Pool dealers ask us for a corded robotic cleaner that an owner can drop in, leave to work and lift out alone.
It is to clean the floor and walls of private pools.

1. Volume 30,000 a year. Works cost at most 170 euros, without supply box and cable.
2. Pools up to 4 m deep, with chlorinated or salt water. IP68 at that depth. It often stands in the sun.
3. Travel at least 10 m a minute on the floor, steer itself and climb the walls.
4. Scrub as it goes, over a strip at least 240 mm wide.
5. Filter at least 12 m3 of water an hour, keep everything from 0.1 mm upward, and hold 3 litres of leaves and sand.
6. The owner empties it without tools. Dirt must not fall back into the pool.
7. Fit a storage bay 480 long, 450 wide and 340 mm high. Dry mass at most 11 kg without cable.
8. One hand lifts it out. The handhold takes 150 N upward.
9. Power comes from our existing box on the bank: 30 V DC, 150 W at most. The floating cable is 18 m long and 6.5 mm thick, with three cores (plus, minus, data). Its supplier moulds ends on to order, with a sealed M16 plug.
10. A child's finger (5.6 mm round probe) must not reach anything that turns at speed, even while the cleaner is being emptied.
11. A dealer changes the cable and wearing parts with ordinary hand tools.
12. Our works press and weld sheet metal, machine, mould plastics and rubber, and assemble electronics. Regular suppliers cast, forge, extrude, sinter, blow-mould, wind springs, cut foam and cloth, and sell motors, seals and connectors.

## Design

**What depth, wall and hand ask for**

Four metres of water is 39 kPa on anything kept dry. On a wall the robot carries its own weight in water, so that weight must be small. Out of the water, one hand puts 150 N on the front. The supply gives 150 / 30 = 5 A for everything.

**Climbing on two motors**

Four separately driven wheels would need four gear motors. Two more of the size I use add 2 x 0.6 A x 24 V = 29 W to a full load of 30 x 4.2 = 126 W, which breaks the limit. Two toothed tracks instead carry the drive from the rear wheels to the front ones, and steer by their difference in speed.

Each 24 V planetary motor gives 0.75 N m at 110 rpm. A 12-tooth pinion inside the wheel's 48-tooth ring makes that 3 N m, about 2.7 after losses, at 27.5 rpm. The band bends at a radius of 66.45 mm, so the robot runs 27.5 x 2π x 0.06645 = 11.5 m/min. I allow 0.3 N m for each brush half, which is 1.2 N m at the wheel. Drag on the floor, 2.6 N, adds 0.1 N m a side; the slower climb, with 2.2 N of weight and drag, asks for less. That is 1.3 N m against 2.7.

The TPU track is moulded 7 mm short and stretched on with about 27 N, so it needs no tensioner. It pulls 54 N on each stub axle, 36 mm out from the tub. That is 1.9 N m on a section modulus of about 800 mm3, or 2.4 MPa in PP-GF30.

**A brush without its own motor**

A third gear motor would add 14 W, and costs a motor, a seal and a lead. Each brush half instead has a 12-tooth gear inside its front wheel's ring and turns at 110 rpm. Its blades, 45 mm out, move at 0.52 m/s while the robot moves at 0.19, so they scrub the floor and throw dirt back towards the mouth. They reach 1 mm below the tracks and bend on the floor.

**Water in below, out on top**

A bag under the hull would mean turning over a wet robot, so the filter lifts out of the top. Water enters a 230 by 30 mm mouth behind the brush and rises through a duct and a rubber non-return flap into the canister. It then passes 150 micron and 60 micron mesh, each with about 545 cm2 of window. The canister nests in the fine filter, whose flange shuts a closed well, so nearly all the water that the pump draws has passed the mesh. To drop in by hand, the fine filter needs about 0.3 mm of play round the duct's spigot, and grains of three times the 0.1 mm limit would slip through there past both stages. A rubber lip on the spigot shuts that gap. The filter bends it by 0.5 mm, for which I allow 3 N; canister and filter weigh about 5 N, so they still drop in.

A plain rectangular canister would have to end ahead of the pump tower. At this length it would hold about 2.5 litres, and half a litre more would make tub, hull and tracks some 20 mm longer. I let the tower stand in a notch in both baskets. That costs about 0.8 litre and leaves about 3.5.

An 80 W motor turns a 69 mm propeller directly at 2,800 rpm. I expect about 16 m3/h against 6 kPa. A clogged filter puts the whole head on the well, so its walls have ribs and a wide rim.

Twenty-four slots, at most 5.4 mm wide, let water into the tower. The flow guide above has 16 vanes and two rings. Two screws hold it to the tower; its spring tabs alone would let go at about 50 N and leave the propeller open to a child's finger. The screws' bosses in the tower end about 5 mm above the propeller's blades.

**One dry box**

Motors and board share one PC-ABS block with an O-ring and 18 screws. Its floor, 232 by 115 mm, carries 0.232 x 0.115 x 39,000 = 1,040 N, hence 3 mm walls and seven ribs under it. Only three shafts leave it, each through an 8 x 22 x 7 lip seal. The motors stand on stamped steel brackets screwed into blind bosses, so no motor screw pierces a wall.

A stainless shaft floats between each motor's hexagon and its pinion. It takes up 0.5 mm of offset between block and side plate, which spares the seal.

**Almost weightless, right way up**

I budget 8 kg; the pieces as sized add up to about 9.25 kg. With four foam floats, 1.7 litres in all, the robot displaces about 9.1 litres and is about 0.15 kg heavy in water. Three floats hang under the well's rim, high up, so that it stays upright. They alone would leave it 0.4 kg heavy, too much for the walls. The fourth, of 0.3 litre, hangs under the well's floor, between duct and motor block. There it takes about 1 mm of the 9 mm by which the lift acts above the weight. It is sawn, so the first weighing in water can still set its length.

Sea water would lift the robot by a further 9.1 x 0.025 = 0.23 kg, and so float it. For such a pool the dealer takes the fourth float off its pegs, which leaves the robot about 0.18 kg heavy. 

**The lift and the lid**

The front frame forms the handhold, 200 mm ahead of the robot's middle. Its load passes through the shell to two screws 141 mm ahead of the middle, with the rear feet 192.5 mm behind it. The front pair takes 150 x 392.5 / 333.5 = 177 N, or 88 N each. With about 7 mm of full thread that is 1 MPa of shear in the tub's posts.

The lid is tinted polycarbonate, so the owner can see the lit canister. It opens to 100 degrees, past upright, and stays there.

**What 30,000 a year makes of the pieces**

That volume pays for moulds, so nearly every piece is injection moulded, with walls mostly of 2 to 3 mm, and half a degree of draft or more on most of them.

- Outer skins other than the lid are ASA, for the sun. Tub and side plates are PP-GF30, for stiffness.
- Bushes, retainers and drive pinions are acetal, which runs wet.
- Filter frames are PP, moulded over die-cut polyester mesh.
- Brush mats are TPE: slit sleeves that button round their cores.
- Brackets and the pump's stirrup are stamped from 1.5 mm galvanised steel, which stays dry.
- Drive shafts are turned from 316 bar. Floats are sawn.

Motors, seals, O-ring, connector, lamp, pins and screws are bought. One side plate fits both sides, and one wheel all four corners. Our works and regular suppliers can make all the rest.

**Cable and leads**

The cable runs through a flexible sleeve at the front corner, past an anchor collar that bears on the tub's front wall, to a sealed socket on the block. Its path is open from above, so it goes in with its ends already moulded on. Inside, short leads join the motors, the lamp and the socket to one board.

**Building and servicing**

Side plates, duct and cable elbow go on the tub. The block is closed, leak-tested and lowered in; then come shafts, bearings, pinions and cable. Well, floats, duct lip, propeller and tower follow, then the shell, canister and lid. Floor plate, rear cover, brushes, wheels, tracks, side covers and hub caps come last.

To change a cable, the dealer removes the rear cover, the shell, the pump tower with the well under it, and the cable's anchor: eleven screws in all. Mats are renewed in place; wheels come off behind a cap and one screw, once the track is off.

**Check against the brief**

- Cost: not costed; it must be, against 170 euros, before release. Driving the brush from the wheels, the track without a tensioner and the shared side plates and wheels serve it.
- 4 m, IP68: to be tested, above all the pump's seal at 2,800 rpm.
- Speed: met, 11.5 m/min against 10, at the motors' rated speed.
- Steering: to be tested; the board has a gyroscope and sets each track's speed.
- Salt, chlorine and sun: to be tested.
- Walls: not shown. The jet pushes with about 5.3 N (4.4 kg/s at 1.2 m/s). At a friction of 0.5 that holds 2.6 N. The robot weighs 1.5 N in water, and on walls the controller halves its speed, which quarters the 2.6 N of drag to 0.7 N. That is 2.2 N; with three floats and at full speed it would be 3.9 + 2.6 = 6.5 N. Below a friction of 0.42, suction under the floor plate, still to be tested, must supply the rest. At 12 m3/h the jet holds only 1.5 N, and 1% more mass adds 0.9 N. The cable's drag must be added, and the robot weighed in water.
- Scrubbed strip: met, 277 mm for 240, with a 5 mm gap in the middle.
- Flow: to be tested.
- Fineness: not shown. The mesh stops 60 micron, and the rubber lip, bent by 0.5 mm, shuts the gap of about 0.3 mm round the duct's spigot. How it seats on sand is to be tested. The filter's flange lies bare on well and tower, where 0.1 mm of warp lets grit past; it needs a rubber seal too.
- Debris: met, about 3.5 litres where 3 are asked.
- Emptying: no tool needed. The flap overlaps its opening by 3 mm; whether it shuts on leaves is to be tested.
- Size: met, 426 x 404 x 302 mm in 480 x 450 x 340.
- Mass: met at about 9.25 kg of 11, to be weighed.
- Handhold: the shell's front screws suffice, at 1 MPa where PP-GF30 bears some 30; frame, frame screws and shell are to be tested at 150 N.
- Supply: not shown. Of 150 W, 126 leave 24 for the cable: 0.96 ohm at 5 A, or power cores of about 0.7 mm2, which its supplier must confirm.
- Finger: not shown. The flow guide's widest gap is 5.57 mm against the 5.6 mm probe, too close for moulding, so its outer ring must be thicker. Two screws hold the guide to the tower, so that only a tool frees it. There is no lid switch, so the guide must be on whenever the robot has power. The brush, at 110 rpm, can be touched; the buyer must say whether that is "at speed", and if so it needs a guard.
- Service: met with screwdriver and spanner.

Other weak spots: at the motors' peak torque the track's slack run goes loose and may skip, so the controller must keep the wheel under 54 x 0.06645 = 3.6 N m. The latch spring is 304 stainless, which pool water will pit sooner than 316, so a 316 one must be found.

design.py (build123d, millimetres) builds the pieces and their assembly, and ends with product, the parts list, where each made piece names the folder of its shop programs. Its other words: bodies: what moves as one, the first standing still; joins: how the copies of a body hold; joints: a tree, each at 0 in the pose drawn; after: joints that move first; holds_by: the pair that keeps a setting, or hand, or load; stops: copies that meet at the end of a range; couples: gears, screws, belts and cables; springs: their two ends; cables: drawn only; order: each copy with the way it comes from, and how far; show: about six seconds of the product at work; comes_out: pulls right out; in_place: wound, tied or threaded where it sits; yearly: how many are made in a year; spec: the ratings, loads, sizes and flows of such a product; turn: leaves its place by turning; drives: what moves each axis. Part 1 of 3:

FILE: design.py
"""Corded, tracked robotic pool cleaner. The brush is in front (-y), the cable sleeve on the right (-x)."""

import math
from functools import cache

from build123d import *


X, Y, Z = Vector(1, 0, 0), Vector(0, 1, 0), Vector(0, 0, 1)
SIDES = (1, -1)  # left, right
DRAFT = 0.012  # 0.7 degrees, as a slope
WALL, HULL_WALL, BLEND = 2.5, 3, 2
BIG, SMALL = (3.9, 13), (2.9, 9.5)  # the two thread-forming screws
BOSS, PILOT, CLEAR = 8.2, 3.1, 4.4  # boss and holes for the big screw
SMALL_BOSS, SMALL_PILOT, SMALL_CLEAR = 6.4, 2.3, 3.4

# Running gear. Its levels count outward from the tub's side wall.
TUB_HALF, AXLE_Y, AXLE_Z = 140, 142, 71
WHEEL_R, TRACK_T, RIB_H = 64.7, 3.5, 2.8
PITCH_R = WHEEL_R + TRACK_T / 2  # the band bends about its middle, where wheel and stretched track both have a pitch of 8.35
TRACK_IN, TRACK_OUT, TRACK_RIBS = 14, 58, 48
TRACK_HALF = AXLE_Y - 1.7  # moulded 7 short, so that the wheels stretch it with 27 N
WHEEL_TEETH, TRACK_TEETH, TOOTH_H, TOOTH_END = 50, 118, 2.2, 45.5
WHEEL_IN, WHEEL_OUT, WHEEL_WEB, WHEEL_RIBS = 15, 54, 40, 24
GUARD_R, GUARD_H, PLATE_T = 67, 13, 3
STUB_R, STUB_END, BUSH_R = 12, 46, 14.5
CAP_R, CAP_FOOT, CAP_TOP, CAP_SEAT_R = 37, 55.6, 62, 34.6
CAP_RIM = CAP_FOOT + 0.5  # room under the rim for a blade, and for the scar of the wheel's gate
CAP_CATCH, CAP_TABS = 47, (19, 29)  # four spring tabs, between these distances from the middle
COVER_FACE, COVER_EDGE, COVER_HALF, COVER_WALL = 55, 47, 61, 2.3
COVER_POSTS, COVER_POST_H, COVER_EYE = ((-40, 0), (40, 0)), 41, (5.6, 8.8)
COVER_RESTS, REST_FOOT, REST_TIP, REST_H = [(a * 66, b * 53) for a in SIDES for b in SIDES], 11, 5, COVER_FACE - COVER_WALL - 0.2
PLATE_SCREWS, PLATE_BOSS_H = ((-70, -32), (70, -32), (-146, 48), (146, 48)), 8
PLATE_PEGS = ((-100, 45), (100, 45))
RETAINER_KEY = 7.2

# Wet gears: two pinions work inside the ring of each pair of wheels
MODULE, PINION_TEETH, RING_TEETH, SHIFT, BACKLASH = 2, 12, 48, 0.4, 0.3
GEAR_IN, GEAR_OUT = 17, 29
CENTRES = MODULE * (RING_TEETH - PINION_TEETH) / 2
RATIO = RING_TEETH / PINION_TEETH
WHEEL_DRAW = 0.5  # the track draws the rear wheel's ring this far away from the pinion, which is set in by as much
DRIVE_Y = AXLE_Y - CENTRES - WHEEL_DRAW
JOURNAL, BEARING_OD, BEARING_H = 14, 19, 14
SHAFT_IN, SHAFT_COLLAR, SHAFT_STEP, SHAFT_OUT, COLLAR_D = -14, -0.1, 16.5, 27, 17
DRIVE_HEX, SOCKET_PLAY, SOCKET_PILOT, SOCKET_DEPTH = 6, 0.2, 6.3, 10
PINION_SEAT, PINION_FLAT, END_THREAD = 12, 4.2, 9.5
NOSE_D, NOSE_BORE, NOSE_SEAT, NOSE_END = 13, 9, 35, WHEEL_WEB - 0.5

# Brush
BRUSH_DIP = 48.6  # degrees under the front axle
BRUSH_Y = -AXLE_Y - CENTRES * math.cos(math.radians(BRUSH_DIP))
BRUSH_Z = AXLE_Z - CENTRES * math.sin(math.radians(BRUSH_DIP))
BRUSH_R, MAT_R, ROLLER_IN, ROLLER_LONG = 45, 27, 2, 137  # the soft blades reach 1 under the tracks, and the floor bends them 5 aside
BLADE_ROWS, BLADE_LONG, BLADE_PITCH, BLADE_T, BLADE_SWING = 18, 39, 62, 2.2, 14
SEAM_ANGLE, SEAM_EDGES, SEAM_TABS, STRAP_T = 50, (-7, -4.4), (16, 51, 88, 121), 2
FLOOD_ANGLE, FLOOD_HOLES, FLOOD_D = 20, (14, 72, 124), 4
CORE_R, MAT_GRIP, KEY_ANGLE, HEX_AF, HEX_LONG, HEX_ANGLE = 24.4, 0.5, 41, 11, 15, 55
SUPPORT_SCREW_Y, ARCH_R = -103, 52

# Chassis
TUB_FLOOR, TUB_TOP, TUB_REAR, TUB_FRONT, VISOR_Z, VISOR_Y = 21, 149, 180, -160, 94, -192
LEDGE_RIBS = (-102, 120)
FLOOR_Z, MOUTH, MOUTH_Y, DRAIN_Y = 12, (230, 30), -70, 60
FLOOR_SCREWS = [(s * 122, y) for s in SIDES for y in (-35, 82)]
DUCT_SCREWS = [(s * 100, -45) for s in SIDES]
FRONT_POSTS = [(s * 72, -141) for s in SIDES]  # their screws are driven from above, under the lid
REAR_FEET = [(s * 104, 192.5) for s in SIDES]
REAR_COVER_SCREWS = [(s * 124, 165) for s in SIDES]
ANCHOR_Y, ANCHOR_SCREW = -156.3, (-114, -150.5, 109)

# Hull. A rail runs round the left half: middle of the front, two thirds of the front, six points of the side, rear corner, end of the flat rear.
SHELL_FOOT, SKIRT_Z, SEAM_GAP = 97, 102, 0.8
HULL_RAILS = (
    ((0, -170.2, 90), (100, -170.2, 90), (160, -170.2, 90), (173, -105, 90), (177, -35, 90), (177, 40, 90), (176, 110, 90), (174, 169, 90), (156, 195, 90), (110, 205, 90)),
    ((0, -169, 150), (100, -169, 150), (158, -169, 150), (171, -105, 152), (175, -35, 153), (175, 40, 154), (174, 110, 156), (172, 168, 158), (154, 193, 158), (110, 203, 158)),  # waist
    ((0, -168.8, 160), (100, -168.8, 160), (157, -168.8, 160), (170.5, -105, 159), (173.5, -35, 160), (160, 40, 186), (146, 108, 210), (131, 157, 227), (123, 171, 228), (110, 176, 228)),  # crease over the haunch
    ((0, -168.3, 185), (100, -168.3, 185), (153.5, -168.3, 185), (168.5, -105, 197), (168, -35, 214), (156.5, 40, 233), (142.3, 106, 247), (128.5, 153, 254), (121, 166, 254), (108, 170.6, 254)),  # shoulder
    ((0, -159, 218), (100, -156, 218), (151.5, -148, 217), (160, -94, 227), (158, -33, 238), (150, 40, 246), (138.5, 106, 255), (127, 152, 260), (120, 164.6, 261), (107, 169.2, 261)),
    ((0, -128, 268), (100, -118, 268), (140, -86, 268), (143, -62, 268), (145, -26, 268), (143, 40, 268), (135, 106, 268), (125, 151, 268), (118.5, 163, 268), (106, 167.7, 268)))
FRONT_LEAN = (1, 1, 1, 1, 1.15, 1.45)  # the front wall is thicker along y where it leans
SEAM = ((-115, 245), (-95, 252.5), (-70, 257), (-20, 260.5), (50, 262), (120, 262), (190, 262))
NOTCH_Z, NOTCH_HALF, ARM_IN = 224, 97, 108
LID_RAILS = (
    ((0, -160, 205), (100, -154, 205), (157, -126, 205), (159, -88, 205), (159, -30, 205), (154, 40, 205), (144.5, 106, 205), (133.5, 154.5, 205), (126, 168, 205), (111, 173, 205)),
    ((0, -153, 236), (100, -147, 236), (149, -118, 246), (149, -82, 256), (148.5, -28, 261), (145.5, 40, 263), (137.5, 106, 263), (126.5, 152, 263), (120, 164.5, 263), (107, 169, 263)),
    ((0, -125, 305), (85, -112, 305), (112, -88, 305), (119, -62, 305), (121, -22, 305), (119, 40, 305), (113, 100, 305), (106, 138, 305), (101, 148, 305), (90, 152, 305)))
# The lid's crown: y, then its height in the middle, at the valley, on the ridge and at the side; x of the ridge
CROWN = ((-180, 200, 198, 203, 180, 107), (-140, 244, 239, 245, 226, 112), (-100, 268, 260.5, 265.5, 251, 116), (-60, 279.5, 270, 274.5, 262, 119), (-20, 284.5, 274, 278, 265.5, 120),
         (20, 286, 275.5, 279, 266, 118.5), (60, 285, 275.5, 278.5, 265, 115.5), (100, 282, 274.5, 276.5, 263.5, 111), (140, 277.5, 272.5, 274, 261.5, 106), (180, 271.5, 270, 271, 259, 100))
OUTLET_FINS = (34, 155)  # behind the outlet: x, and y of their ends
HINGE_X, HINGE_Y, HINGE_Z, HINGE_SILL, LID_OPEN = 78, 165, 263.5, 258.8, 100
HUB_HALF, EYE_R, ARM_T, LUG_T = 5.6, 3.5, 3.4, 4
KNUCKLES = [s * HINGE_X + k * (HUB_HALF + 0.2 + LUG_T / 2) for s in SIDES for k in SIDES]  # lugs of the shell
ARM_SCREWS, ARM_SEAT, TAIL, TAIL_FACE = (-31, -53), -0.5, (16, 21.5), 1  # from the hinge: screws ahead of it, their seat, and the wings of the tail under it
LATCH_Y, LATCH_Z, LATCH_HALF, LATCH_SWING = -143.5, 234.5, 46, 10
LEDGE_Y, LEDGE_Z = LATCH_Y + 1.2, 208.5  # the barb catches straight under the pivot, so that a pull does not turn it
SPRING_Z, SPRING_FROM, SPRING_TO, SPRING_OD = 221, -147.5, -129.5, 7
PIN, HINGE_PIN_LONG, LATCH_PIN_LONG = 3, 20, 8
PANEL_Z, PANEL_FRONT = 250.2, -61.6  # suction draws it down on the canister's rim and on the deck of its handle
PANEL_SCREWS = [(s * 92, y) for s in SIDES for y in (-50, 78)]
LATCH_COVER_SCREWS, LATCH_COVER_SEAT = [(s * 28, -120) for s in SIDES], 250.8

# Front frame: z, y in the middle, y at x = 100, its corner, and the hull's corner behind it
FRAME_ROWS = ((128, -200, -190, (152, -177), (159, -169.4)), (170, -205.3, -195, (149.5, -181), (155.7, -168.6)), (183, -203, -193, (148.4, -180.5), (154, -168)),
              (199, -192, -181, (147.5, -171), (153, -160.5)), (222, -172, -163, (145.5, -153), (151, -143)), (250, -141, -134, (140, -119), (145.3, -110)))
FRAME_OUTLINE = ((79, 165, 9), (104, 136, 3), (112, 136, 3), (139, 144), (175, 152), (175, 245), (ARM_IN, 245), (87, 200, 9))
FRAME_DEPTH = 13
FRAME_SCREWS = ((107, 174), (-107, 174), (145, 163), (-145, 163))  # x, z
BUMPER_OUTLINE = ((-116, 136.5), (-116, 113, 4), (-103, 99, 5), (106, 99, 5), (138, 120, 4), (138, 142.6), (113, 135), (102, 131), (-102, 131), (-110, 135))
BUMPER_SCREWS = ((-55, 115), (55, 115))  # x, z
BUMPER_VENTS, BUMPER_DRAINS = ((-108, 127), (-30, 125), (30, 125), (100, 125), (128, 133)), (-80, 0, 80)  # air leaves it through the hull, water enters from below
SLEEVE_X, SLEEVE_Y, SLEEVE_Z, SLEEVE_R, SLEEVE_H, CABLE = -128, -187, 129, 11, 63, 6.5
CABLE_Z, SLEEVE_NECK, SLEEVE_FLANGE, ELBOW_WALL = 110, 13, 17.6, 1.8
ELBOW_BACK, ELBOW_SCREWS = 16.7, [(s * 6.3, 13) for s in SIDES]  # from the sleeve's axis

# Rear
REAR_WALL = ((203, 158), (176, 228), (169, 262))  # y, z
GRILLE_OUTLINE = ((82, 175, 8), (109, 228, 7), (86, 250, 8))
HOOD_FOOT, HOOD_FACE = ((80, 177, 7), (105, 229, 5), (96, 236, 5)), ((74, 181, 6), (92, 218, 3))
CELL_X, CELL_Z, CELL_WEB = 14, 9.6, 1.5
VENT, GRILLE_HOOK_X = ((68, 188, 4), (86, 224, 4)), 58
GRILLE_HOOKS, HOOK_HOLE_H, GRILLE_BARB = ((180, -1), (243, 1)), 5, 0.8  # z of each row of holes, and the way its barbs point
REAR_COVER_R, RECESS_R, PAD_R, KEEL_Z = 66, 60, 63.5, 20.5
REAR_COVER_EDGE, REAR_COVER_TOP = TUB_REAR + 1.5, 124.4  # under the shell
RECESS, RECESS_BORDER = (((104, -20), (58, 40, 16)), ((136, -20), (73, 86, 26))), (5, 0.6)  # near and far outline; width and depth of the step round it

# Motor block
BLOCK_HALF, BLOCK_FRONT, BLOCK_REAR, BLOCK_FLOOR, BLOCK_TOP = 116, 27, 142, 45, 98
BLOCK_FEET = [(s * 92, y) for s in SIDES for y in (42, 118)]
BLOCK_SCREWS = [*[(x, y) for x in range(-100, 101, 40) for y in (BLOCK_FRONT - 9, BLOCK_REAR + 9)], *[(s * (BLOCK_HALF + 9), y) for s in SIDES for y in (40, 84, 128)]]
FLANGE_T, GROOVE_DEEP = 5.8, 2.3
MOTOR_FACE, MOTOR_D, GEARBOX_LONG, CAN_LONG, ENCODER_LONG, MOTOR_PCD = 108.5, 36, 39.5, 45, 10, 28
MOTOR_SHAFT, MOTOR_SHAFT_LONG, MOTOR_PILOT, PILOT_H, PUMP_PILOT_H = 8, 26, 18, 7.5, 3.5
SEAL_D, SEAL_W, SEAL_GRIP, CORD, WASHER_T, SQUEEZED = 22, 7, 0.3, 3, 1, 0.85
SEAL_SEAT, SEAL_BOSS = MOTOR_FACE + PILOT_H + 0.5, SEAL_W + 1  # one stepped bore centres a motor and holds its seal
SHEET, BRACKET_W, BRACKET_TOP, BRACKET_FOOT, BRACKET_TOE, BRACKET_SCREW = 1.5, 60, 16, 21, 12, (24.5, 7.5)
HANGER_W, HANGER_LEG, HANGER_END, HANGER_DROP, HANGER_SCREW = 16, 29, 48, 15, 42
PUMP_Y, PUMP_FACE, PUMP_D, PUMP_LONG, PUMP_PCD, PUMP_TERMINAL = 82, 196, 63, 92, 40, (9, -20)
DOME_TOP, HANGER_SEAT = PUMP_FACE + PUMP_PILOT_H + 0.5, PUMP_FACE - PUMP_LONG - HANGER_DROP + SHEET
PROP_Z, PROP_H, PROP_R, PROP_BLADES, PROP_WASHERS = 228, 18, 34.5, 4, (1.6, 1)
PROP_RISE = 3.3  # of a blade, from its middle to either edge
TOWER_FOOT, TOWER_TOP, TOWER_R, GUIDE_TOP, VANES, GUARD_RINGS = 107, 256, 38.5, 274, 16, (22, 28.9)
TOWER_COLLAR, GUIDE_CATCH = 44.3, 249
GUIDE_SCREW_R, GUIDE_SCREW_TURN, GUIDE_SEAT = 32.75, 146.25, TOWER_TOP + WALL  # midway between two vanes; the tower's bosses end 5 above the propeller's blades
TOWER_SCREWS = [(a * 35.5, b * 35.5) for a in SIDES for b in SIDES]
BOARD, BOARD_Y, BOARD_Z, BOARD_T = (150, 50), 58, 51.5, 1.6
BOARD_HOLES = [(sx * 70, sy * 20) for sx in SIDES for sy in SIDES]
BOARD_PLUGS = {"supply": (-60, 0), "pump": (58, 0), "right motor": (-21, 16), "left motor": (21, 16), "LED": (-52, -19)}
SOCKET_X, SOCKET_Z, SOCKET_AF, LED_AT, PORT_AT = -80, 76, 14.6, (-73, 52), (73, 48)

# Canister: half width, front, rear and notch radius at the rim, then its floor and rim heights
COARSE = (112, -100, 100, 52, 127, 250)
FINE = (119, -107, 107, 45, 118, 248)
BASKET_WALL, BASKET_DRAFT = 2, 3
WIDE_WINDOW, NARROW_WINDOW, SMALL_WINDOW, MESH_LAP, MESH_T = (66, 90), (26, 90), (48, 26), 3, 0.5
CLIP_W, CLIP_CATCH, CLIP_TOP, CLIP_BARB, RIM_W = 13, 263, 271, 2, 6.5
THROAT, SPIGOT_TOP, RISER_TOP = (140, 26), 132, 200
FLAP, FLAP_T, FLAP_STUDS, STUD_ROW, STUD_HOLE = (144, 38), 1.5, (-50, 0, 50), -14, 3.6
INLET_FLAP_Y, DRAIN_FLAP_Z = MOUTH_Y + 2.2, 124.5
HANDLE_SCREWS, HANDLE_Z, DECK_TOP, DECK_DEEP = (-60, 60), 234, 14.3, 41

# Filter well: the closed room round canister and tower, from which the pump draws
WELL_HALF, WELL_FRONT, WELL_REAR, WELL_SLOPE = 128, -116, 140, 0.018
WELL_FLOOR, WELL_TOP, WELL_RIBS = TOWER_FOOT - BASKET_WALL, FINE[5] - BASKET_WALL, (-66, -22, 22, 66)
WELL_CORNER, WELL_RIM, DRAIN, DRAIN_PITCH = 24, 4, (40, 21), 45
REAR_RIB_DEEP, REAR_RIB_KNEE, REAR_RIB_TOP = 9, 190, 240
SHELVES = ((142, -88, 6), (142, 22, 6), (WELL_HALF + WELL_RIM, WELL_REAR - WELL_CORNER), (WELL_HALF - WELL_CORNER, WELL_REAR + WELL_RIM), (54, 153, 6))

# Floats hang under the well's rim, as high as they fit, and one under its floor: section, start and end, pegs
FLOAT_TOP, PEG, PEG_HOLE = WELL_TOP - BASKET_WALL, (4.2, 18), 3.8
SIDE_FLOAT, SIDE_FLOAT_Y, SIDE_PEGS = ((127.5, 152), (160, 152), (151, 228), (144, FLOAT_TOP), (129, FLOAT_TOP)), (-111, 45), ((137, -73), (137, 7))
REAR_FLOAT, REAR_FLOAT_X, REAR_PEGS = ((141, 152), (186, 152), (170, 222), (153, FLOAT_TOP), (141, FLOAT_TOP)), (-110, 110), ((-50, 147.5), (50, 147.5))
MIDDLE_FLOAT, MIDDLE_FLOAT_X, MIDDLE_PEGS = ((-44, 55), (8, 55), (8, WELL_FLOOR), (-44, WELL_FLOOR)), (-58, 58), ((-36, -18), (36, -18))  # between duct and motor block


def polygon(points, at=Plane.XY):
    """A face through (u, v) or (u, v, corner radius)."""
    spots, edges = [Vector(p[0], p[1]) for p in points], []
    corners = []
    for k, p in enumerate(spots):
        r = points[k][2] if len(points[k]) > 2 else 0
        a, b = (spots[k - 1] - p).normalized(), (spots[(k + 1) % len(spots)] - p).normalized()
        half = math.radians(a.get_angle(b)) / 2
        corners.append((p + a * (r / math.tan(half)), p + (a + b).normalized() * (r / math.sin(half) - r), p + b * (r / math.tan(half))) if r else (p,))
    for corner, following in zip(corners, corners[1:] + corners[:1]):
        if len(corner) == 3:
            edges.append(Edge.make_three_point_arc(*corner))
        edges.append(Edge.make_line(corner[-1], following[0]))
    return at * Face(Wire(edges))


def inset(points, by):
    """The same outline, moved inward all round."""
    spots, out = [Vector(p[0], p[1]) for p in points], []
    hand = math.copysign(1, sum(a.cross(b).Z for a, b in zip(spots, spots[1:] + spots[:1])))
    for k, p in enumerate(spots):
        a, b = (p - spots[k - 1]).normalized(), (spots[(k + 1) % len(spots)] - p).normalized()
        q = p + (Z.cross(a) + Z.cross(b)) * (hand * by / (1 + a.dot(b)))
        r = points[k][2] if len(points[k]) > 2 else 0
        out.append((q.X, q.Y, max(r - by * math.copysign(1, hand * a.cross(b).Z), 0.4) if r else 0))
    return out


def both(half):
    """A whole outline from its half at +u."""
    return [*half, *[(-p[0], *p[1:]) for p in reversed(half)]]


def oblong(w, h, r=0, u=0, v=0):
    return [(u + a * w / 2, v + b * h / 2, r) for a, b in ((-1, -1), (1, -1), (1, 1), (-1, 1))]


def level(axis, at):
    """The sketch plane square to an axis: (x, y) across z, (y, z) across x, (x, z) across y."""
    return {"z": Plane.XY.offset(at), "x": Plane.YZ.offset(at), "y": Plane.XZ.offset(-at)}[axis]


def sketch(points, axis, at, inward=0):
    return polygon(inset(points, inward), level(axis, at))


def drafted(points, axis, start, end, inward, slope):
    """Both ends of a drafted body: its outline starts `inward` inside itself and closes in by `slope`."""
    return [sketch(points, axis, start, inward), sketch(points, axis, end, inward + slope * abs(end - start))]


def prism(points, axis, start, end, inward=0, slope=0):
    if slope:
        return Solid.make_loft([face.outer_wire() for face in drafted(points, axis, start, end, inward, slope)], ruled=True)
    return Solid.extrude(sketch(points, axis, start, inward), {"x": X, "y": Y, "z": Z}[axis] * (end - start))


def brick(x0, x1, y0, y1, z0, z1):
    return Solid.make_box(abs(x1 - x0), abs(y1 - y0), abs(z1 - z0), Plane((min(x0, x1), min(y0, y1), min(z0, z1))))


def rod(at, way, long, d, slope=0):
    """A round of diameter d at its start, which closes in by `slope`."""
    plane = Plane(Vector(at), z_dir=way)
    return Solid.make_cone(d / 2, d / 2 - slope * long, long, plane) if slope else Solid.make_cylinder(d / 2, long, plane)


def upright_rib(profile, axis, at, root, tip, least=0.9):
    """A rib through (u, z) that stands across x or y at `at`, and thins from the height of its root to that of its tip."""
    thick = least + 0.018 * abs(tip - root)
    plan = oblong(thick, 300, 0, at, 0) if axis == "x" else oblong(300, thick, 0, 0, at)
    return one(prism(profile, axis, at - thick, at + thick) & prism(plan, "z", root, tip, 0, 0.009))


def facing(at, way):
    return Plane(Vector(at), z_dir=way).location


def half_section(profile):
    """A sketch through (r, z) or (r, z, corner radius), to be revolved about z."""
    return polygon(profile, Plane.XZ)


def turned(profile):
    return Solid.revolve(half_section(profile), 360, Axis.Z)


def ringed(shape, count, start=0):
    return [shape.rotate(Axis.Z, start + 360 * k / count) for k in range(count)]


def one(shape):
    return max(Compound(shape).solids() if isinstance(shape, list) else shape.solids(), key=lambda s: s.volume)


def banded(bands):
    """A solid from bands of closed rails: smooth within a band, creased between bands."""
    faces = [f for band in bands for f in Shell.make_loft(band, ruled=len(band) == 2).faces()]
    return Solid(Shell([*faces, Face(bands[0][0]), Face(bands[-1][-1])])).fix()


# ---------------------------------------------------------------- hull

def rail(points, inward, lean=1, wide=False):
    """A closed rail of the hull, `inward` inside the skin; `wide` carries the front wall on past the sides."""
    d = inward * 1.08
    moves = [(0, lean), (0, lean), (-1, lean), *[(-1, 0)] * 4, (-1, -0.25), (-0.7, -0.7), (-0.1, -1)]
    left = [Vector(x + a * d, y + b * d, z) for (x, y, z), (a, b) in zip(points, moves)]
    right = [Vector(-p.X, p.Y, p.Z) for p in left]
    front = Edge.make_spline([right[2], right[1], *left[:3]], parameters=[-8, -5, 0, 5, 8])
    if wide:
        far = [left[2], left[2] + (front % 1) * 25, Vector(200, 0, left[2].Z), Vector(-200, 0, left[2].Z), right[2] - (front % 0) * 25, right[2]]
        return Wire([front, *[Edge.make_line(a, b) for a, b in zip(far, far[1:])]])
    sides = []
    for half, s in ((left, 1), (right, -1)):
        side = Edge.make_spline(half[2:8], parameters=[0, 1, 2, 3, 4, 4.8])
        reach = (half[9] - half[7]).length * 0.55
        sides.append([side, Edge.make_spline(half[7:], [(side % 1) * reach, X * (-s * reach)], parameters=[0, 0.9, 2], scale=False)])
    return Wire([front, *sides[0], Edge.make_line(left[9], right[9]), *[e.reversed() for e in sides[1][::-1]]])


def between(lower, upper, full):
    """The rail half way up a band; along the side it stands out, by `full` where the band is tallest."""
    return [((a[0] + b[0]) / 2 + (2 < k < 8) * full * (b[2] - a[2]) / 70, (a[1] + b[1]) / 2, (a[2] + b[2]) / 2) for k, (a, b) in enumerate(zip(lower, upper))]


@cache
def hull(inward, wide=False):
    r = [rail(p, inward, lean, wide) for p, lean in zip(HULL_RAILS, FRONT_LEAN)]
    haunch, flank = (rail(between(*HULL_RAILS[k:k + 2], full), inward, 1, wide) for k, full in ((1, 1.6), (2, 0.4)))
    return banded([r[0:2], [r[1], haunch, r[2]], [r[2], flank, r[3]], r[3:6]])


def front_y(z, inward=0):
    """The flat lower front wall of the hull."""
    (_, y0, z0), (_, y1, z1) = HULL_RAILS[0][0], HULL_RAILS[1][0]
    return y0 + (y1 - y0) * (z - z0) / (z1 - z0) + 1.08 * inward


def rear_y(z, inward=0):
    (y0, z0), (y1, z1) = REAR_WALL[:2] if z <= REAR_WALL[1][1] else REAR_WALL[1:]
    return y0 + (y1 - y0) * (z - z0) / (z1 - z0) - 1.08 * inward


def over_seam(lift):
    """All that lies over the seam between hull and lid."""
    line = [Vector(-200, y, z + lift) for y, z in SEAM]
    corners = [line[-1], Vector(-200, SEAM[-1][0], 330), Vector(-200, -220, 330), Vector(-200, -220, line[0].Z), line[0]]
    side = Face(Wire([Edge.make_spline(line), *[Edge.make_line(a, b) for a, b in zip(corners, corners[1:])]]))
    notch = prism(both([(NOTCH_HALF, NOTCH_Z), (ARM_IN + 1, SEAM[0][1] + 4)]), "y", -215, -119, lift)
    return one(Solid.extrude(side, X * 400) + notch)


def under_skirt():
    """All that lies under the shell's lower edge: wheel arches and skirts."""
    arch = Solid.extrude(polygon(oblong(2 * AXLE_Y + 154, 254, 77, 0, AXLE_Z - 50), level("x", 130)), X * 70)
    arch = one(arch & prism([(133, 40), (205, 40), (205, 160), (139.5, 160)], "y", -230, 230))
    corner = prism(both([(121, SKIRT_Z, 8), (147, 130), (200, 130), (200, 60)]), "y", 100, 230)
    return [arch, arch.mirror(Plane.YZ), corner, brick(-200, 200, -200, 110, 60, SHELL_FOOT)]


def about_hinge(u, v, angle=0):
    """A point of the lid, u behind and v over the hinge, when the lid is open by that angle."""
    c, s = math.cos(math.radians(angle)), math.sin(math.radians(angle))
    return HINGE_Y + u * c + v * s, HINGE_Z - u * s + v * c


def hinge_lugs():
    """Two lugs at each hinge, with an ear each that stops the tail of the arm between them."""
    near, far = (about_hinge(TAIL_FACE, -reach, LID_OPEN) for reach in (TAIL[0] - 0.5, TAIL[1] + 0.5))
    top = [(near[0] - 0.1, near[1] + 3.5), (far[0] + 0.1, far[1] + 3)]
    lug = [(far[0], HINGE_SILL + 2), (rear_y(228, 1.5), 228), (rear_y(HINGE_SILL, 1.5), HINGE_SILL), (HINGE_Y + EYE_R - 0.3, HINGE_SILL), (HINGE_Y + EYE_R - 0.3, HINGE_Z + EYE_R, 3), (HINGE_Y - 4, HINGE_Z + EYE_R), *top]
    return [prism(lug, "x", x - LUG_T / 2, x + LUG_T / 2) for x in KNUCKLES] + [prism([near, *top, far], "x", s * HINGE_X + k * (ARM_T / 2 + 0.4), s * HINGE_X + k * (HUB_HALF + 1)) for s in SIDES for k in SIDES]


def tail_ways(more=0):
    """The rear wall is eased between the lugs, where the tails go in."""
    side = [(HINGE_Y + u, HINGE_SILL + v) for u, v in ((-5, -16), (4.5 + more, -16), (2.3 + more, 1), (-5, 1))]
    return [prism(side, "x", s * HINGE_X - HUB_HALF - 0.2, s * HINGE_X + HUB_HALF + 0.2) for s in SIDES]


def post_cups(inward):
    """The wells of the two front screws."""
    return [rod((x, y, TUB_TOP + inward * HULL_WALL / WALL), Z, NOTCH_Z - TUB_TOP + inward, 13.8 - 2 * inward, -0.01) for x, y in FRONT_POSTS]


def cheeks():
    """The two walls that close the grip recess behind the frame."""
    line = [(-167, 133), (-177, 133), (-180.5, 165), (-179.5, 181), (-167, 198), (-160, 198)]
    return [prism(line, "x", s * 98.5, s * 101) for s in SIDES]


def shell_wall_holes():
    spots = [(*p, CLEAR) for p in (*FRAME_SCREWS, *BUMPER_SCREWS, *BUMPER_VENTS)]
    notch = prism(oblong(8.4, 30, 4, SLEEVE_X, SLEEVE_Z - 29), "y", -176, -162)  # open below: the cable comes away with its plug on
    return [notch, *[rod((x, -176, z), Y, 14, d) for x, z, d in spots]]


def vent_holes():
    holes = [prism(both(VENT), "y", 170, 215)]
    holes += [prism(oblong(11, HOOK_HOLE_H, 1, s * GRILLE_HOOK_X, z), "y", 160, 215) for s in SIDES for z, _ in GRILLE_HOOKS]
    return holes


@cache
def make_body_shell():
    with BuildPart() as shell:
        add([hull(0), *cheeks()])
        room = hull(HULL_WALL) + brick(-150, 150, -150, 150, 80, 100)
        add(one(room - [rod((x, y, TUB_TOP), Z, 45, BOSS - 0.4, -DRAFT) for x, y in REAR_FEET]), mode=Mode.SUBTRACT)
        add([over_seam(0), *under_skirt()], mode=Mode.SUBTRACT)
        add(brick(-122, 122, 156, 180, HINGE_SILL, 270), mode=Mode.SUBTRACT)  # room for the lid to swing
        extrude(sketch(oblong(90, 40, 6, 0, 231.5), "y", -180), 40, Y, mode=Mode.SUBTRACT)  # window for the latch
        ledge = [(LEDGE_Y + u, LEDGE_Z + v) for u, v in ((-18.4, 0), (0, 0), (0, 0.8), (-3.2, 3), (-18.4, 3))]
        extrude(sketch(ledge, "x", -22), 44, X)  # ledge for its barb, with a lead-in
        add(tail_ways(), mode=Mode.SUBTRACT)
        add(hinge_lugs())
        webs = [one(prism(oblong(2.4, 34, 0, x, y - 21), "z", NOTCH_Z, TUB_TOP + 2, 0, 0.009) & hull(1.5)) for x, y in FRONT_POSTS]
        add(post_cups(0) + webs)  # they take the lifting load into the tub
        add(post_cups(WALL) + [rod((x, y, TUB_TOP - 1), Z, 5, CLEAR) for x, y in FRONT_POSTS] + [rod((x, y, TUB_TOP), Z, 26, PILOT + 0.2, 0.009) for x, y in REAR_FEET], mode=Mode.SUBTRACT)
        add(shell_wall_holes() + vent_holes(), mode=Mode.SUBTRACT)
        add([rod((x - 3, HINGE_Y, HINGE_Z), X, 6, PIN + 0.3) for x in KNUCKLES], mode=Mode.SUBTRACT)
    return shell.part


@cache
def frame_body(inward, back=0):
    wires = []
    for z, middle, third, corner, behind in FRAME_ROWS:
        d = inward * (1.3 if z > 190 else 1.05) + back
        a = Vector(corner[0] - 0.55 * inward, corner[1] + 0.9 * d + 0.1 * back, z)
        b = a + (Vector(*behind) - Vector(*corner)).normalized() * 30
        left = [Vector(0, middle + d, z), Vector(100, third + d, z), a, b, Vector(b.X + 2, -40, z)]
        right = [Vector(-p.X, p.Y, z) for p in left]
        back_line = left[2:] + right[:1:-1]
        wires.append(Wire([Edge.make_spline([right[2], right[1], *left[:3]], parameters=[-8, -5.2, 0, 5.2, 8]), *[Edge.make_line(p, q) for p, q in zip(back_line, back_line[1:])]]))
    return banded([wires[0:2], wires[1:3], wires[2:6]])


def scallop(inward):
    """The hollow in the frame that the cable sleeve stands in."""
    r = SLEEVE_R + 0.8 + inward
    top = SLEEVE_Z + SLEEVE_H + 4
    return Pos(SLEEVE_X, SLEEVE_Y + 1) * turned([(0, 120), (r, 120), (r, top + r, r - 0.5), (0, top + r)]) + prism(oblong(2 * r - 0.4, top + r - 110, r - 1, SLEEVE_X, (top + r + 110) / 2 - 0.3), "y", SLEEVE_Y + 1, -220, 0, -0.1)


@cache
def frame_skin(inward):
    with BuildPart() as skin:
        add(frame_body(inward))
        loft(drafted(both(FRAME_OUTLINE), "y", -100 + inward, -215, inward - 0.5, DRAFT), ruled=True, mode=Mode.INTERSECT)
        if not inward:
            fillet([e for e in skin.edges(Select.NEW) if e.center().Y < -126], BLEND)
        add(scallop(inward), mode=Mode.SUBTRACT)
    return one(skin.part)


def behind_grip(more=0):
    """The room for the fingers."""
    return frame_body(0, FRAME_DEPTH - more) & prism(both([(120, 126), (120, 141), (114, 141), (114, 253)]), "y", -150, -220, -more, 0.06)


@cache
def make_front_frame():
    with BuildPart() as frame:
        add(frame_skin(0))
        room = frame_skin(WALL) + behind_grip()
        add([one(room), hull(-0.5, True)], mode=Mode.SUBTRACT)
        add([one(rod((x, front_y(z - 3), z), -Y, 45, BOSS - 0.4, -DRAFT) & frame_body(1.2)) for x, z in FRAME_SCREWS])
        add([rod((x, -168, z), -Y, 21 if abs(x) < 120 else 11.4, PILOT + 0.1, 0.009) for x, z in FRAME_SCREWS], mode=Mode.SUBTRACT)
    return frame.part


def bumper_skin(inward, back=-150):
    nose = [Vector(x, y + inward, 90) for x, y in ((-150, -196), (-105, -204), (0, -210), (105, -204), (150, -196))]
    ends = [nose[-1], Vector(150, back + 1, 90), Vector(-150, back + 1, 90), nose[0]]
    plan = Face(Wire([Edge.make_spline(nose), *[Edge.make_line(a, b) for a, b in zip(ends, ends[1:])]]))
    return one(Solid.extrude(plan, Z * 60) & prism(BUMPER_OUTLINE, "y", back, -215, inward + DRAFT * (-170 - back), DRAFT))


def bumper_drains(more=0):
    return [prism(oblong(20, 12, 0, x, 98.5), "y", -160, -175 - more, -more, 0.06) for x in BUMPER_DRAINS]


@cache
def make_bumper():
    with BuildPart() as bumper:
        add(bumper_skin(0))
        fillet([e for e in bumper.edges() if e.bounding_box().max.Y < -190], BLEND)
        add(one(bumper_skin(WALL) - [rod((x, -160, z), -Y, 55, BOSS - 0.6, -DRAFT) for x, z in BUMPER_SCREWS]), mode=Mode.SUBTRACT)
        extrude(sketch([(front_y(80) - 0.04, 80), (-140, 80), (-140, 160), (front_y(160) - 0.04, 160)], "x", -160), 320, X, mode=Mode.SUBTRACT)
        badge = prism(both([(48, 107, 8), (66, 128, 4), (66, 136)]), "y", -215, -200)
        add(badge - Pos(0, 0.7, 3) * bumper_skin(0) - Pos(0, 0.7, -3) * bumper_skin(0), mode=Mode.SUBTRACT)  # sunk panel
        add(bumper_drains(), mode=Mode.SUBTRACT)
        add([rod((x, -169, z), -Y, 34, PILOT + 0.1, 0.009) for x, z in BUMPER_SCREWS], mode=Mode.SUBTRACT)
    return bumper.part


@cache
def make_cable_sleeve():
    """It is threaded on the cable before plug and anchor are moulded, and is renewed with it."""
    with BuildPart() as sleeve:
        bore, neck, flange, under = CABLE / 2 + 0.3, SLEEVE_NECK / 2, SLEEVE_FLANGE / 2, -ELBOW_WALL - 0.5
        revolve(half_section([(bore + 1, under - 3), (flange - 1.4, under - 3), (flange, under - 1.5), (flange, under), (neck, under), (neck, 0), (SLEEVE_R, 0), (SLEEVE_R - 0.3, SLEEVE_H, 1.2), (bore + 0.5, SLEEVE_H), (bore, under - 1)]), Axis.Z)
        for k in range(3):  # slots that let it bend
            add([prism(oblong(12, 5, 2.4, s * 8.8, 16 + 15.5 * k), "x", -12, 12) for s in SIDES], mode=Mode.SUBTRACT)
    return sleeve.part


def elbow_skin(inward):
    """About the sleeve's foot: a quarter turn back to the hull."""
    back = front_y(SLEEVE_Z) - SLEEVE_Y
    r = SLEEVE_R - inward
    section = polygon([(-r - 0.5, back), (-r + 0.3, -r, r - 0.7), (r - 0.3, -r, r - 0.7), (r + 0.5, back)], level("z", 0))
    return one(Solid.revolve(section, 92, Axis((0, back, 0), X)).rotate(Axis((0, back, 0), X), -2) & prism([(-20, -inward - 0.4), (30, -inward + 0.2), (30, -40), (-20, -40)], "x", -20, 20))


def elbow_mouth(top=1):
    """The sleeve's neck snaps in through it from behind; the frame then stands in its way."""
    return prism(both([(SLEEVE_NECK / 2 - 0.5, 0), (SLEEVE_NECK / 2 - 0.4, 5), (SLEEVE_NECK / 2 + 0.6, 7), (SLEEVE_R - ELBOW_WALL + 0.2, 7), (SLEEVE_R - ELBOW_WALL + 0.6, 20)]), "z", -3, top)


@cache
def make_cable_elbow():
    with BuildPart() as elbow:
        foot = SHELL_FOOT - SLEEVE_Z
        add(elbow_skin(0))
        for x, y in ELBOW_SCREWS:  # feet on the visor
            extrude(sketch([(x - 3, y - 3.2, 2.6), (x + 3, y - 3.2, 2.6), (x + 3.2, 20), (x - 3.2, 20)], "z", foot), 12, Z)
        loft(drafted(oblong(2.6, 9, 0, 0, foot + 4.5), "y", 20, 4, 0, DRAFT), ruled=True)  # toe
        add([elbow_skin(ELBOW_WALL), elbow_mouth(), rod((0, 0, -4), Z, 5, SLEEVE_NECK + 0.1), brick(-20, 20, ELBOW_BACK, 30, -40, 20)], mode=Mode.SUBTRACT)
        with Locations(*ELBOW_SCREWS):
            add(rod(Z * foot, Z, 13, SMALL_PILOT + 0.1, 0.009), mode=Mode.SUBTRACT)
    return elbow.part


def behind_rear_wall(proud):
    return prism([(120, 160), *[(rear_y(z) + proud, z) for z in (160, REAR_WALL[1][1], 260)], (120, 260)], "x", -125, 125)


def grille_skin(inward):
    plate = behind_rear_wall(2.3 - inward) & prism(both(GRILLE_OUTLINE), "y", 130, 210, inward - 0.6, DRAFT)
    foot = Plane((0, rear_y(0) + 0.5 - inward, 0), x_dir=X, z_dir=(0, -1, rear_y(1) - rear_y(0)))
    stretch = math.hypot(1, rear_y(1) - rear_y(0))
    first = polygon([(u, v * stretch, r) for u, v, r in inset(both(HOOD_FOOT[:2]), inward * 0.6)], foot)
    lean = -0.24
    face = Plane((0, 193 - 218 * lean - inward * 1.2, 0), x_dir=X, z_dir=(0, -1, lean))
    last = polygon([(u, v * math.hypot(1, lean), r) for u, v, r in inset(both(HOOD_FACE), inward * 0.6)], face)
    return one(plate + Solid.make_loft([first.outer_wire(), last.outer_wire()], ruled=True))


def honeycomb():
    """Openings in the hood's face, openings in its brow, and blind cells over them."""
    w, h = CELL_X * 2 / 3, CELL_Z / 2
    field = polygon(inset(both(HOOD_FACE), 2.6), level("y", 215))
    through, blind = [], []
    for column in range(-6, 7):
        for row in range(-1, 6):
            u, v = column * CELL_X, 188 + (row + column % 2 / 2) * CELL_Z
            cell = inset([(u + a * w, v + b * h) for a, b in ((1, 0), (0.5, 1), (-0.5, 1), (-1, 0), (-0.5, -1), (0.5, -1))], CELL_WEB / 2)
            cut = polygon(cell, level("y", 215)) & field if v < 221 else None
            through += [Solid.extrude(f, Y * -50) for f in (cut.faces() if cut else []) if f.area > 14]
        u, v = column * CELL_X, 224 + (column + 1) % 2 * 2.6
        brow = [(u + a * w * 0.88, v + b * 3) for a, b in ((1, 0), (0.5, 1), (-0.5, 1), (-1, 0), (-0.5, -1), (0.5, -1))]
        if abs(column) < 7:
            through.append(prism(brow, "y", 165, 215, -0.2, DRAFT))
        if column % 2:
            blind.append(prism([(a, b + 9.5) for a, b in brow], "y", 165, 215) - behind_rear_wall(1.6))
    return through, blind


def grille_hooks():
    """Their arms are short: the whole grille bows to let the barbs in."""
    hooks = []
    for z, s in GRILLE_HOOKS:
        edge = z + s * HOOK_HOLE_H / 2
        barb = edge + s * GRILLE_BARB
        inner = rear_y(max(edge, barb), HULL_WALL) - 0.15
        arm = [(rear_y(z) + 1.5, edge - s * 0.15), (inner, edge - s * 0.15), (inner, barb), (inner - 0.6, barb - s * 0.02), (inner - 3.5, edge - s * 0.7), (inner - 3.5, edge - s * 1.3), (rear_y(z) + 1.5, edge - s * 1.5)]
        hooks += [prism(arm, "x", k * GRILLE_HOOK_X - 4, k * GRILLE_HOOK_X + 4) for k in SIDES]
    return hooks


@cache
def make_rear_grille():
    with BuildPart() as grille:
        add(grille_skin(0))
        fillet(grille.faces().filter_by(lambda f: f.area > 3000).sort_by(Axis.Y)[-1].edges(), 1.5)
        add([one(grille_skin(WALL)), behind_rear_wall(0.1)], mode=Mode.SUBTRACT)
        through, blind = honeycomb()
        add(through + blind, mode=Mode.SUBTRACT)
        add(grille_hooks())
    return grille.part


def barrel(r):
    return rod((-150, AXLE_Y, AXLE_Z), X, 300, 2 * r)


def flared(near, far, inward):
    """A body that draws out of the rear cover backward."""
    return Solid.make_loft([polygon(inset(p, inward), level("y", y)).outer_wire() for p, y in ((near, 140), (far, 215))], ruled=True)


@cache
def rear_cover_skin(inward):
    recess = flared(*map(both, RECESS), RECESS_BORDER[0] - inward * 1.2) - barrel(RECESS_R - inward)
    pads = [flared([(1.5 * u - 23, 0), (1.5 * u + 23, 0), (u + 21, 72, 9), (u - 21, 72, 9)], [(1.25 * u - 14, 0), (1.25 * u + 14, 0), (u + 12, 52, 6), (u - 12, 52, 6)], inward) & barrel(PAD_R - inward) for u in (-47, 0, 47)]
    keel = prism([(100, KEEL_Z + inward - 65 * DRAFT), (220, KEEL_Z + inward + 55 * DRAFT), (220, 150), (100, 150)], "x", -149, 149)
    return one((barrel(REAR_COVER_R - inward) - (recess - pads)) & keel)


@cache
def make_rear_cover():
    with BuildPart() as cover:
        add(rear_cover_skin(0))
        for r in (REAR_COVER_R, PAD_R, RECESS_R):
            rims = [e for e in rear_cover_skin(0).edges() if abs(math.hypot(e.center().Y - AXLE_Y, e.center().Z - AXLE_Z) - r) < 0.05 and abs(e.center().X) < 135 and e.center().Y > 150 and KEEL_Z + 2 < e.center().Z < 100]
            fillet([e for e in cover.edges() if any((e.center() - rim.center()).length < 0.8 for rim in rims)], 1.5)
        add([rear_cover_skin(WALL), one(flared(*map(both, RECESS), 0) - barrel(REAR_COVER_R - RECESS_BORDER[1]))], mode=Mode.SUBTRACT)
        extrude(sketch([(156, 0), (220, 0), (220, 140), (REAR_COVER_EDGE, 140), (REAR_COVER_EDGE, AXLE_Z), (156, AXLE_Z)], "x", -TUB_HALF + 0.3), 2 * TUB_HALF - 0.6, X, mode=Mode.INTERSECT)
        add(brick(-6, 6, REAR_COVER_EDGE, REAR_COVER_EDGE + 2.5, REAR_COVER_TOP - 3, REAR_COVER_TOP))  # land for the gate
        add([prism(oblong(26, 4.6, 1.5, u, 27.5), "y", 160, 215, -0.3, DRAFT) for u in (-58, 0, 58)], mode=Mode.SUBTRACT)  # drain slots
        with Locations(*REAR_COVER_SCREWS):
            add(rod(Z * (KEEL_Z - 2), Z, 7, CLEAR), mode=Mode.SUBTRACT)
    return cover.part


# ---------------------------------------------------------------- lid

@cache
def crown(inward):
    wires = []
    for y, middle, valley, ridge, side, x in CROWN:
        d = inward * (1.35 if y < -110 else 1.06)
        left = [Vector(x - 13, y, valley - d), Vector(x, y, ridge - d), Vector(168, y, side - d - 2), Vector(168, y, 150)]
        line = left + [Vector(-p.X, y, p.Z) for p in left[::-1]]
        wires.append(Wire([Edge.make_spline([line[-1], Vector(0, y, middle - d), line[0]]), *[Edge.make_line(a, b) for a, b in zip(line, line[1:])]]))
    return Solid.make_loft(wires)


@cache
def lid_skin(inward):
    r = [rail(p, inward) for p in LID_RAILS]
    skirt, band = (rail(between(*LID_RAILS[k:k + 2], 0.5), inward) for k in (0, 1))
    return one(one(banded([[r[0], skirt, r[1]], [r[1], band, r[2]]]) & brick(-200, 200, -200, 200, 208, 295)) & crown(inward))


def outlet(inward):
    """The collar over the pump: a cone whose mouth leans back."""
    collar = turned([(0, GUIDE_TOP + 1.5), (46 - inward, GUIDE_TOP + 1.5), (33 - inward, 312), (0, 312)])
    return Pos(0, PUMP_Y) * one(collar & prism([(-60, 260), (60, 260), (60, 279), (-28, 302), (-60, 302)], "x", -60, 60))


def outlet_fins():
    """Two fins run out from the collar to the rear, with a low bead between their ends."""
    side = prism([(PUMP_Y + 14, 270), (PUMP_Y + 14, 288.5), (OUTLET_FINS[1], 273.5), (OUTLET_FINS[1], 270)], "x", -50, 50)
    fins = [one(prism(oblong(2.8, 80, 0, s * OUTLET_FINS[0], PUMP_Y + 45), "z", 269, 290, 0, 0.02) & side) for s in SIDES]
    return [*fins, one(prism(oblong(2 * OUTLET_FINS[0], 4, 0, 0, OUTLET_FINS[1] - 16), "z", 270, 285, 0, 0.03) & crown(-1))]


def hinge_notches(more=0):
    """Room in the rear edge for each hinge, and a way in from the side for its pin."""
    half = HUB_HALF + LUG_T + 0.6
    notches = [prism(oblong(2 * half, 24, 0, s * HINGE_X, HINGE_Y + 2), "z", HINGE_SILL - 4, HINGE_Z + EYE_R + 0.5 + more, -0.6 - more, 0.054) for s in SIDES]
    way = [(HINGE_Y + u, HINGE_Z + v, r) for u, v, r in ((-1.9 - more, -4, 0), (1.9 + more, -4, 0), (1.7 + more, 1.7 + more, 1.5), (-1.7 - more, 1.7 + more, 1.5))]
    return notches + [prism(way, "x", s * HINGE_X, s * 125) for s in SIDES]


def latch_lugs():
    latch = [(LATCH_Y - 5, LATCH_Z - 4, 3), (LATCH_Y + 5, LATCH_Z - 4, 3), (LATCH_Y + 16, 262), (LATCH_Y - 6, 262)]
    return [prism(latch, "x", s * (LATCH_HALF + 0.4), s * (LATCH_HALF + 3.4)) for s in SIDES]


def arm_screws():
    return [(s * HINGE_X, HINGE_Y + u, HINGE_Z + ARM_SEAT) for s in SIDES for u in ARM_SCREWS]

@cache
def make_lid():
    with BuildPart() as lid:
        add(lid_skin(0) & over_seam(SEAM_GAP))
        add([outlet(0), *outlet_fins()])
        inside = [*latch_lugs(), *[rod(at, Z, 20, SMALL_BOSS + 0.4, -DRAFT) for at in arm_screws()], *[rod((x, y, PANEL_Z + 2), Z, 35, SMALL_BOSS - 0.4, -DRAFT) for x, y in PANEL_SCREWS]]
        inside += [rod((x, y, LATCH_COVER_SEAT - 2), Z, 25, 12, -DRAFT) for x, y in LATCH_COVER_SCREWS]
        inside.append(prism(oblong(16, 2.2, 0, 0, SPRING_TO + 0.3), "z", SPRING_Z - 6, 262, 0, -0.009))  # seat of the spring
        add(lid_skin(HULL_WALL) + brick(-100, 100, -100, 100, 190, 220), mode=Mode.SUBTRACT)
        add(Pos(0, PUMP_Y) * turned([(0, 270), (43.5, 270), (43.5 - 0.2, GUIDE_TOP + 1.5), (30.3, 312), (0, 312)]), mode=Mode.SUBTRACT)
        add(brick(-LATCH_HALF - 0.5, LATCH_HALF + 0.5, -170, SPRING_TO - 2.5, 200, 270), mode=Mode.SUBTRACT)  # window for the latch
        add([one(part & lid_skin(1.2)) for part in inside])
        add(brick(-6, 6, 166.5, 169.1, SEAM[-1][1] + SEAM_GAP, 264.8))  # land for the gate
        add(hinge_notches(), mode=Mode.SUBTRACT)
        holes = [rod((x, y, PANEL_Z + 2), Z, 17, SMALL_PILOT + 0.1, 0.009) for x, y in PANEL_SCREWS] + [rod(at, Z, 8.5, SMALL_PILOT + 0.2, 0.009) for at in arm_screws()]
        holes += [h for x, y in LATCH_COVER_SCREWS for h in (rod((x, y, LATCH_COVER_SEAT), Z, 25, 7.4, -DRAFT), rod((x, y, 245), Z, 12, SMALL_CLEAR))]
        holes += [rod((s * LATCH_HALF, LATCH_Y, LATCH_Z), X * s, 4, PIN + 0.3) for s in SIDES]
        add([*holes, rod((0, SPRING_TO, SPRING_Z), -Y, 3, SPRING_OD + 0.5)], mode=Mode.SUBTRACT)
    return lid.part


@cache
def make_hinge_arm():
    """About its pin, x along y of the robot and y up. The wings of its tail meet the shell's ears 19 from the pin when the lid is open."""
    with BuildPart() as arm:
        near, far = ARM_SCREWS
        pad = ARM_SEAT - WALL
        heel = [(3.2, -TAIL[0]), (4.3, -TAIL[1])]
        plate = [(0.8, -2), (0.8, -6), *heel, (-3.5, -TAIL[1], 2), (-9, -11, 4), (near + 4, -11), (near + 4, 5.2, 2), (-12, 5.2), (-4, 3), (0, 3)]
        extrude(sketch(plate, "z", -ARM_T / 2), ARM_T, Z)
        extrude(sketch([(TAIL_FACE, -TAIL[0]), *heel, (TAIL_FACE, -TAIL[1])], "z", -HUB_HALF), 2 * HUB_HALF, Z)  # wings
        revolve(half_section([(0, -HUB_HALF), (EYE_R - 0.1, -HUB_HALF), (EYE_R, 0), (EYE_R - 0.1, HUB_HALF), (0, HUB_HALF)]), Axis.Z)
        extrude(sketch([(near + 7, ARM_SEAT), (far - 5, ARM_SEAT), (far - 5, pad), (near + 7, pad)], "z", -HUB_HALF - 1), 2 * HUB_HALF + 2, Z)  # seat on the lid's bosses
        cheek = [(near + 7, pad + 1), (far - 4, pad + 1), (far - 4, pad - 1.5), (near, -11, 6), (near + 7, -11)]
        add([prism(cheek, "z", s * (HUB_HALF - 1.4), s * (HUB_HALF + 1)) for s in SIDES] + [brick(near + 4, near + 7, -11, pad + 1, -HUB_HALF, HUB_HALF)])
        add([rod((u, ARM_SEAT + 1, 0), -Y, 4, SMALL_CLEAR) for u in ARM_SCREWS] + [rod(Z * -HUB_HALF, Z, 2 * HUB_HALF, PIN - 0.05)], mode=Mode.SUBTRACT)
        chamfer(arm.edges().filter_by(GeomType.CIRCLE).filter_by(lambda edge: edge.radius < PIN / 2), 0.3)
    return arm.part


def panel_outline():
    half, front, rear, notch = COARSE[:4]
    return both([(half + 2, PANEL_FRONT, 5), (half + 2, rear + 2, 14), (notch - 2, rear + 2, 4), (notch - 2, PUMP_Y - notch + 2, notch - 4)])


@cache
def make_lid_panel():
    with BuildPart() as panel:
        loft(drafted(panel_outline(), "z", PANEL_Z, PANEL_Z + 6, 0, -0.03), ruled=True)
        loft(drafted(panel_outline(), "z", PANEL_Z + 2, PANEL_Z + 7, 2, -0.03), ruled=True, mode=Mode.SUBTRACT)
        with Locations(*[(x, y, PANEL_Z + 2) for x, y in PANEL_SCREWS]):
            Hole(SMALL_CLEAR / 2)
    return panel.part


LATCH_COVER_OUTLINE = ((47, -138.5, 2), (52, -108, 6))


def latch_cover_skin(inward):
    return one(crown(-4 + inward) & prism(both(LATCH_COVER_OUTLINE), "z", 225, 285, inward - 0.6, 0.02))


@cache
def make_latch_cover():
    with BuildPart() as cover:
        add(latch_cover_skin(0))
        fillet(cover.faces().sort_by(Axis.Z)[-1].edges(), 1.5)
        add([latch_cover_skin(2), crown(-0.15)], mode=Mode.SUBTRACT)
        under = prism([(-130, 240), (-110, 240), (-110, 266.6), (-130, 255.3)], "x", -40, 40)
        add([rod((x, y, LATCH_COVER_SEAT), Z, 25, SMALL_BOSS - 0.2, -0.03) & under for x, y in LATCH_COVER_SCREWS])  # screw bosses
        with Locations(*LATCH_COVER_SCREWS):
            add(rod(Z * LATCH_COVER_SEAT, Z, 8.2, SMALL_PILOT + 0.1, DRAFT), mode=Mode.SUBTRACT)
    return cover.part


def latch_skin(inward, back=-139.3):
    button = [(back, 249 + (back + 139.3) * 0.65), (-156, 238, 2), (-157, 232, 1), (back, 231 - (back + 139.3) * 0.04)]
    return prism(button, "x", -LATCH_HALF + inward, LATCH_HALF - inward, inward)


def latch_pocket():
    return prism(oblong(2 * LATCH_HALF - 9, 70, 0, 0, 235), "y", -120, -170, 0, DRAFT)


def tongue_sides():
    return prism(oblong(29.6, 100, 0, 0, LEDGE_Z), "y", -190, -130, 0, 0.02)


@cache
def make_latch():
    with BuildPart() as latch:
        add(latch_skin(0))
        extrude(sketch(oblong(86, 21, 5, 0, 223.5), "y", SPRING_FROM - 2.9), 2.9, Y)  # push plate
        add(one((brick(-50, 50, SPRING_FROM, -130, 225, 236) + latch_skin(WALL, -130)) & latch_pocket()), mode=Mode.SUBTRACT)
        add(brick(-LATCH_HALF - 1, LATCH_HALF + 1, SPRING_FROM, -130, 225, 230.5), mode=Mode.SUBTRACT)
        tongue = ((-6, 7.3), (3.8, 7), (3.8, -9), (2.9, -9), (-2.4, -1.4), (-2.4, -0.5), (0.3, -0.5), (0.3, 4.3), (-6, 4.6))
        add(prism([(LEDGE_Y + u, LEDGE_Z + v) for u, v in tongue], "x", -15, 15) & tongue_sides())  # barb
        reach = SPRING_TO - SPRING_FROM - (LATCH_Z - SPRING_Z) * math.sin(math.radians(LATCH_SWING))
        add(rod((0, SPRING_FROM, SPRING_Z), Y, reach - 0.2, 3.8, DRAFT))  # guides the spring and ends the stroke
        add(rod((-LATCH_HALF - 1, LATCH_Y, LATCH_Z), X, 2 * LATCH_HALF + 2, PIN - 0.05), mode=Mode.SUBTRACT)
    return latch.part


# ---------------------------------------------------------------- running gear, each piece along its own z, outward from the tub's side

def gear_outline(teeth, inner, outer, thicker, z):
    """Involute teeth between two radii, `thicker` wider than standard on the pitch circle."""
    pitch, pressure = MODULE * teeth / 2, math.radians(20)
    base = pitch * math.cos(pressure)

    def half(r):
        angle = math.acos(min(base / r, 1))
        return (math.pi * MODULE / 2 + 2 * SHIFT * MODULE * math.tan(pressure) + thicker) / (2 * pitch) + math.tan(pressure) - pressure - math.tan(angle) + angle

    start, edges = max(inner, base + 0.1), []
    for k in range(teeth):
        def spot(r, s, k=k):
            a = 2 * math.pi * k / teeth + s * half(max(r, start))
            return Vector(r * math.cos(a), r * math.sin(a), z)
        for s in (-1, 1):
            edges.append(Edge.make_three_point_arc(*[spot(r, s) for r in (start, (start + outer) / 2, outer)[::-s]]))
            if start > inner:
                edges.append(Edge.make_line(spot(inner, s), spot(start, s)))
        edges += [Edge.make_line(spot(outer, -1), spot(outer, 1)), Edge.make_line(spot(inner, 1), spot(inner, -1, k + 1))]
    return Wire(edges)


def pinion_teeth():
    root, tip, d = 10.3, 14.5, 0.01 * (GEAR_OUT - GEAR_IN)
    return Solid.make_loft([gear_outline(PINION_TEETH, root, tip, -BACKLASH / 2, GEAR_IN), gear_outline(PINION_TEETH, root - d, tip - d, -BACKLASH / 2 - 2 * d, GEAR_OUT)], ruled=True)


def ring_room(top):
    """The room inside the wheel's ring of teeth."""
    tip, root, foot = 47.2, 51.5, GEAR_IN - 1
    d = 0.009 * (top - foot)
    return Solid.make_loft([gear_outline(RING_TEETH, tip, root, BACKLASH / 2 + 0.25, foot), gear_outline(RING_TEETH, tip - d, root - d, BACKLASH / 2 + 0.25 - 2 * d, top)], ruled=True)
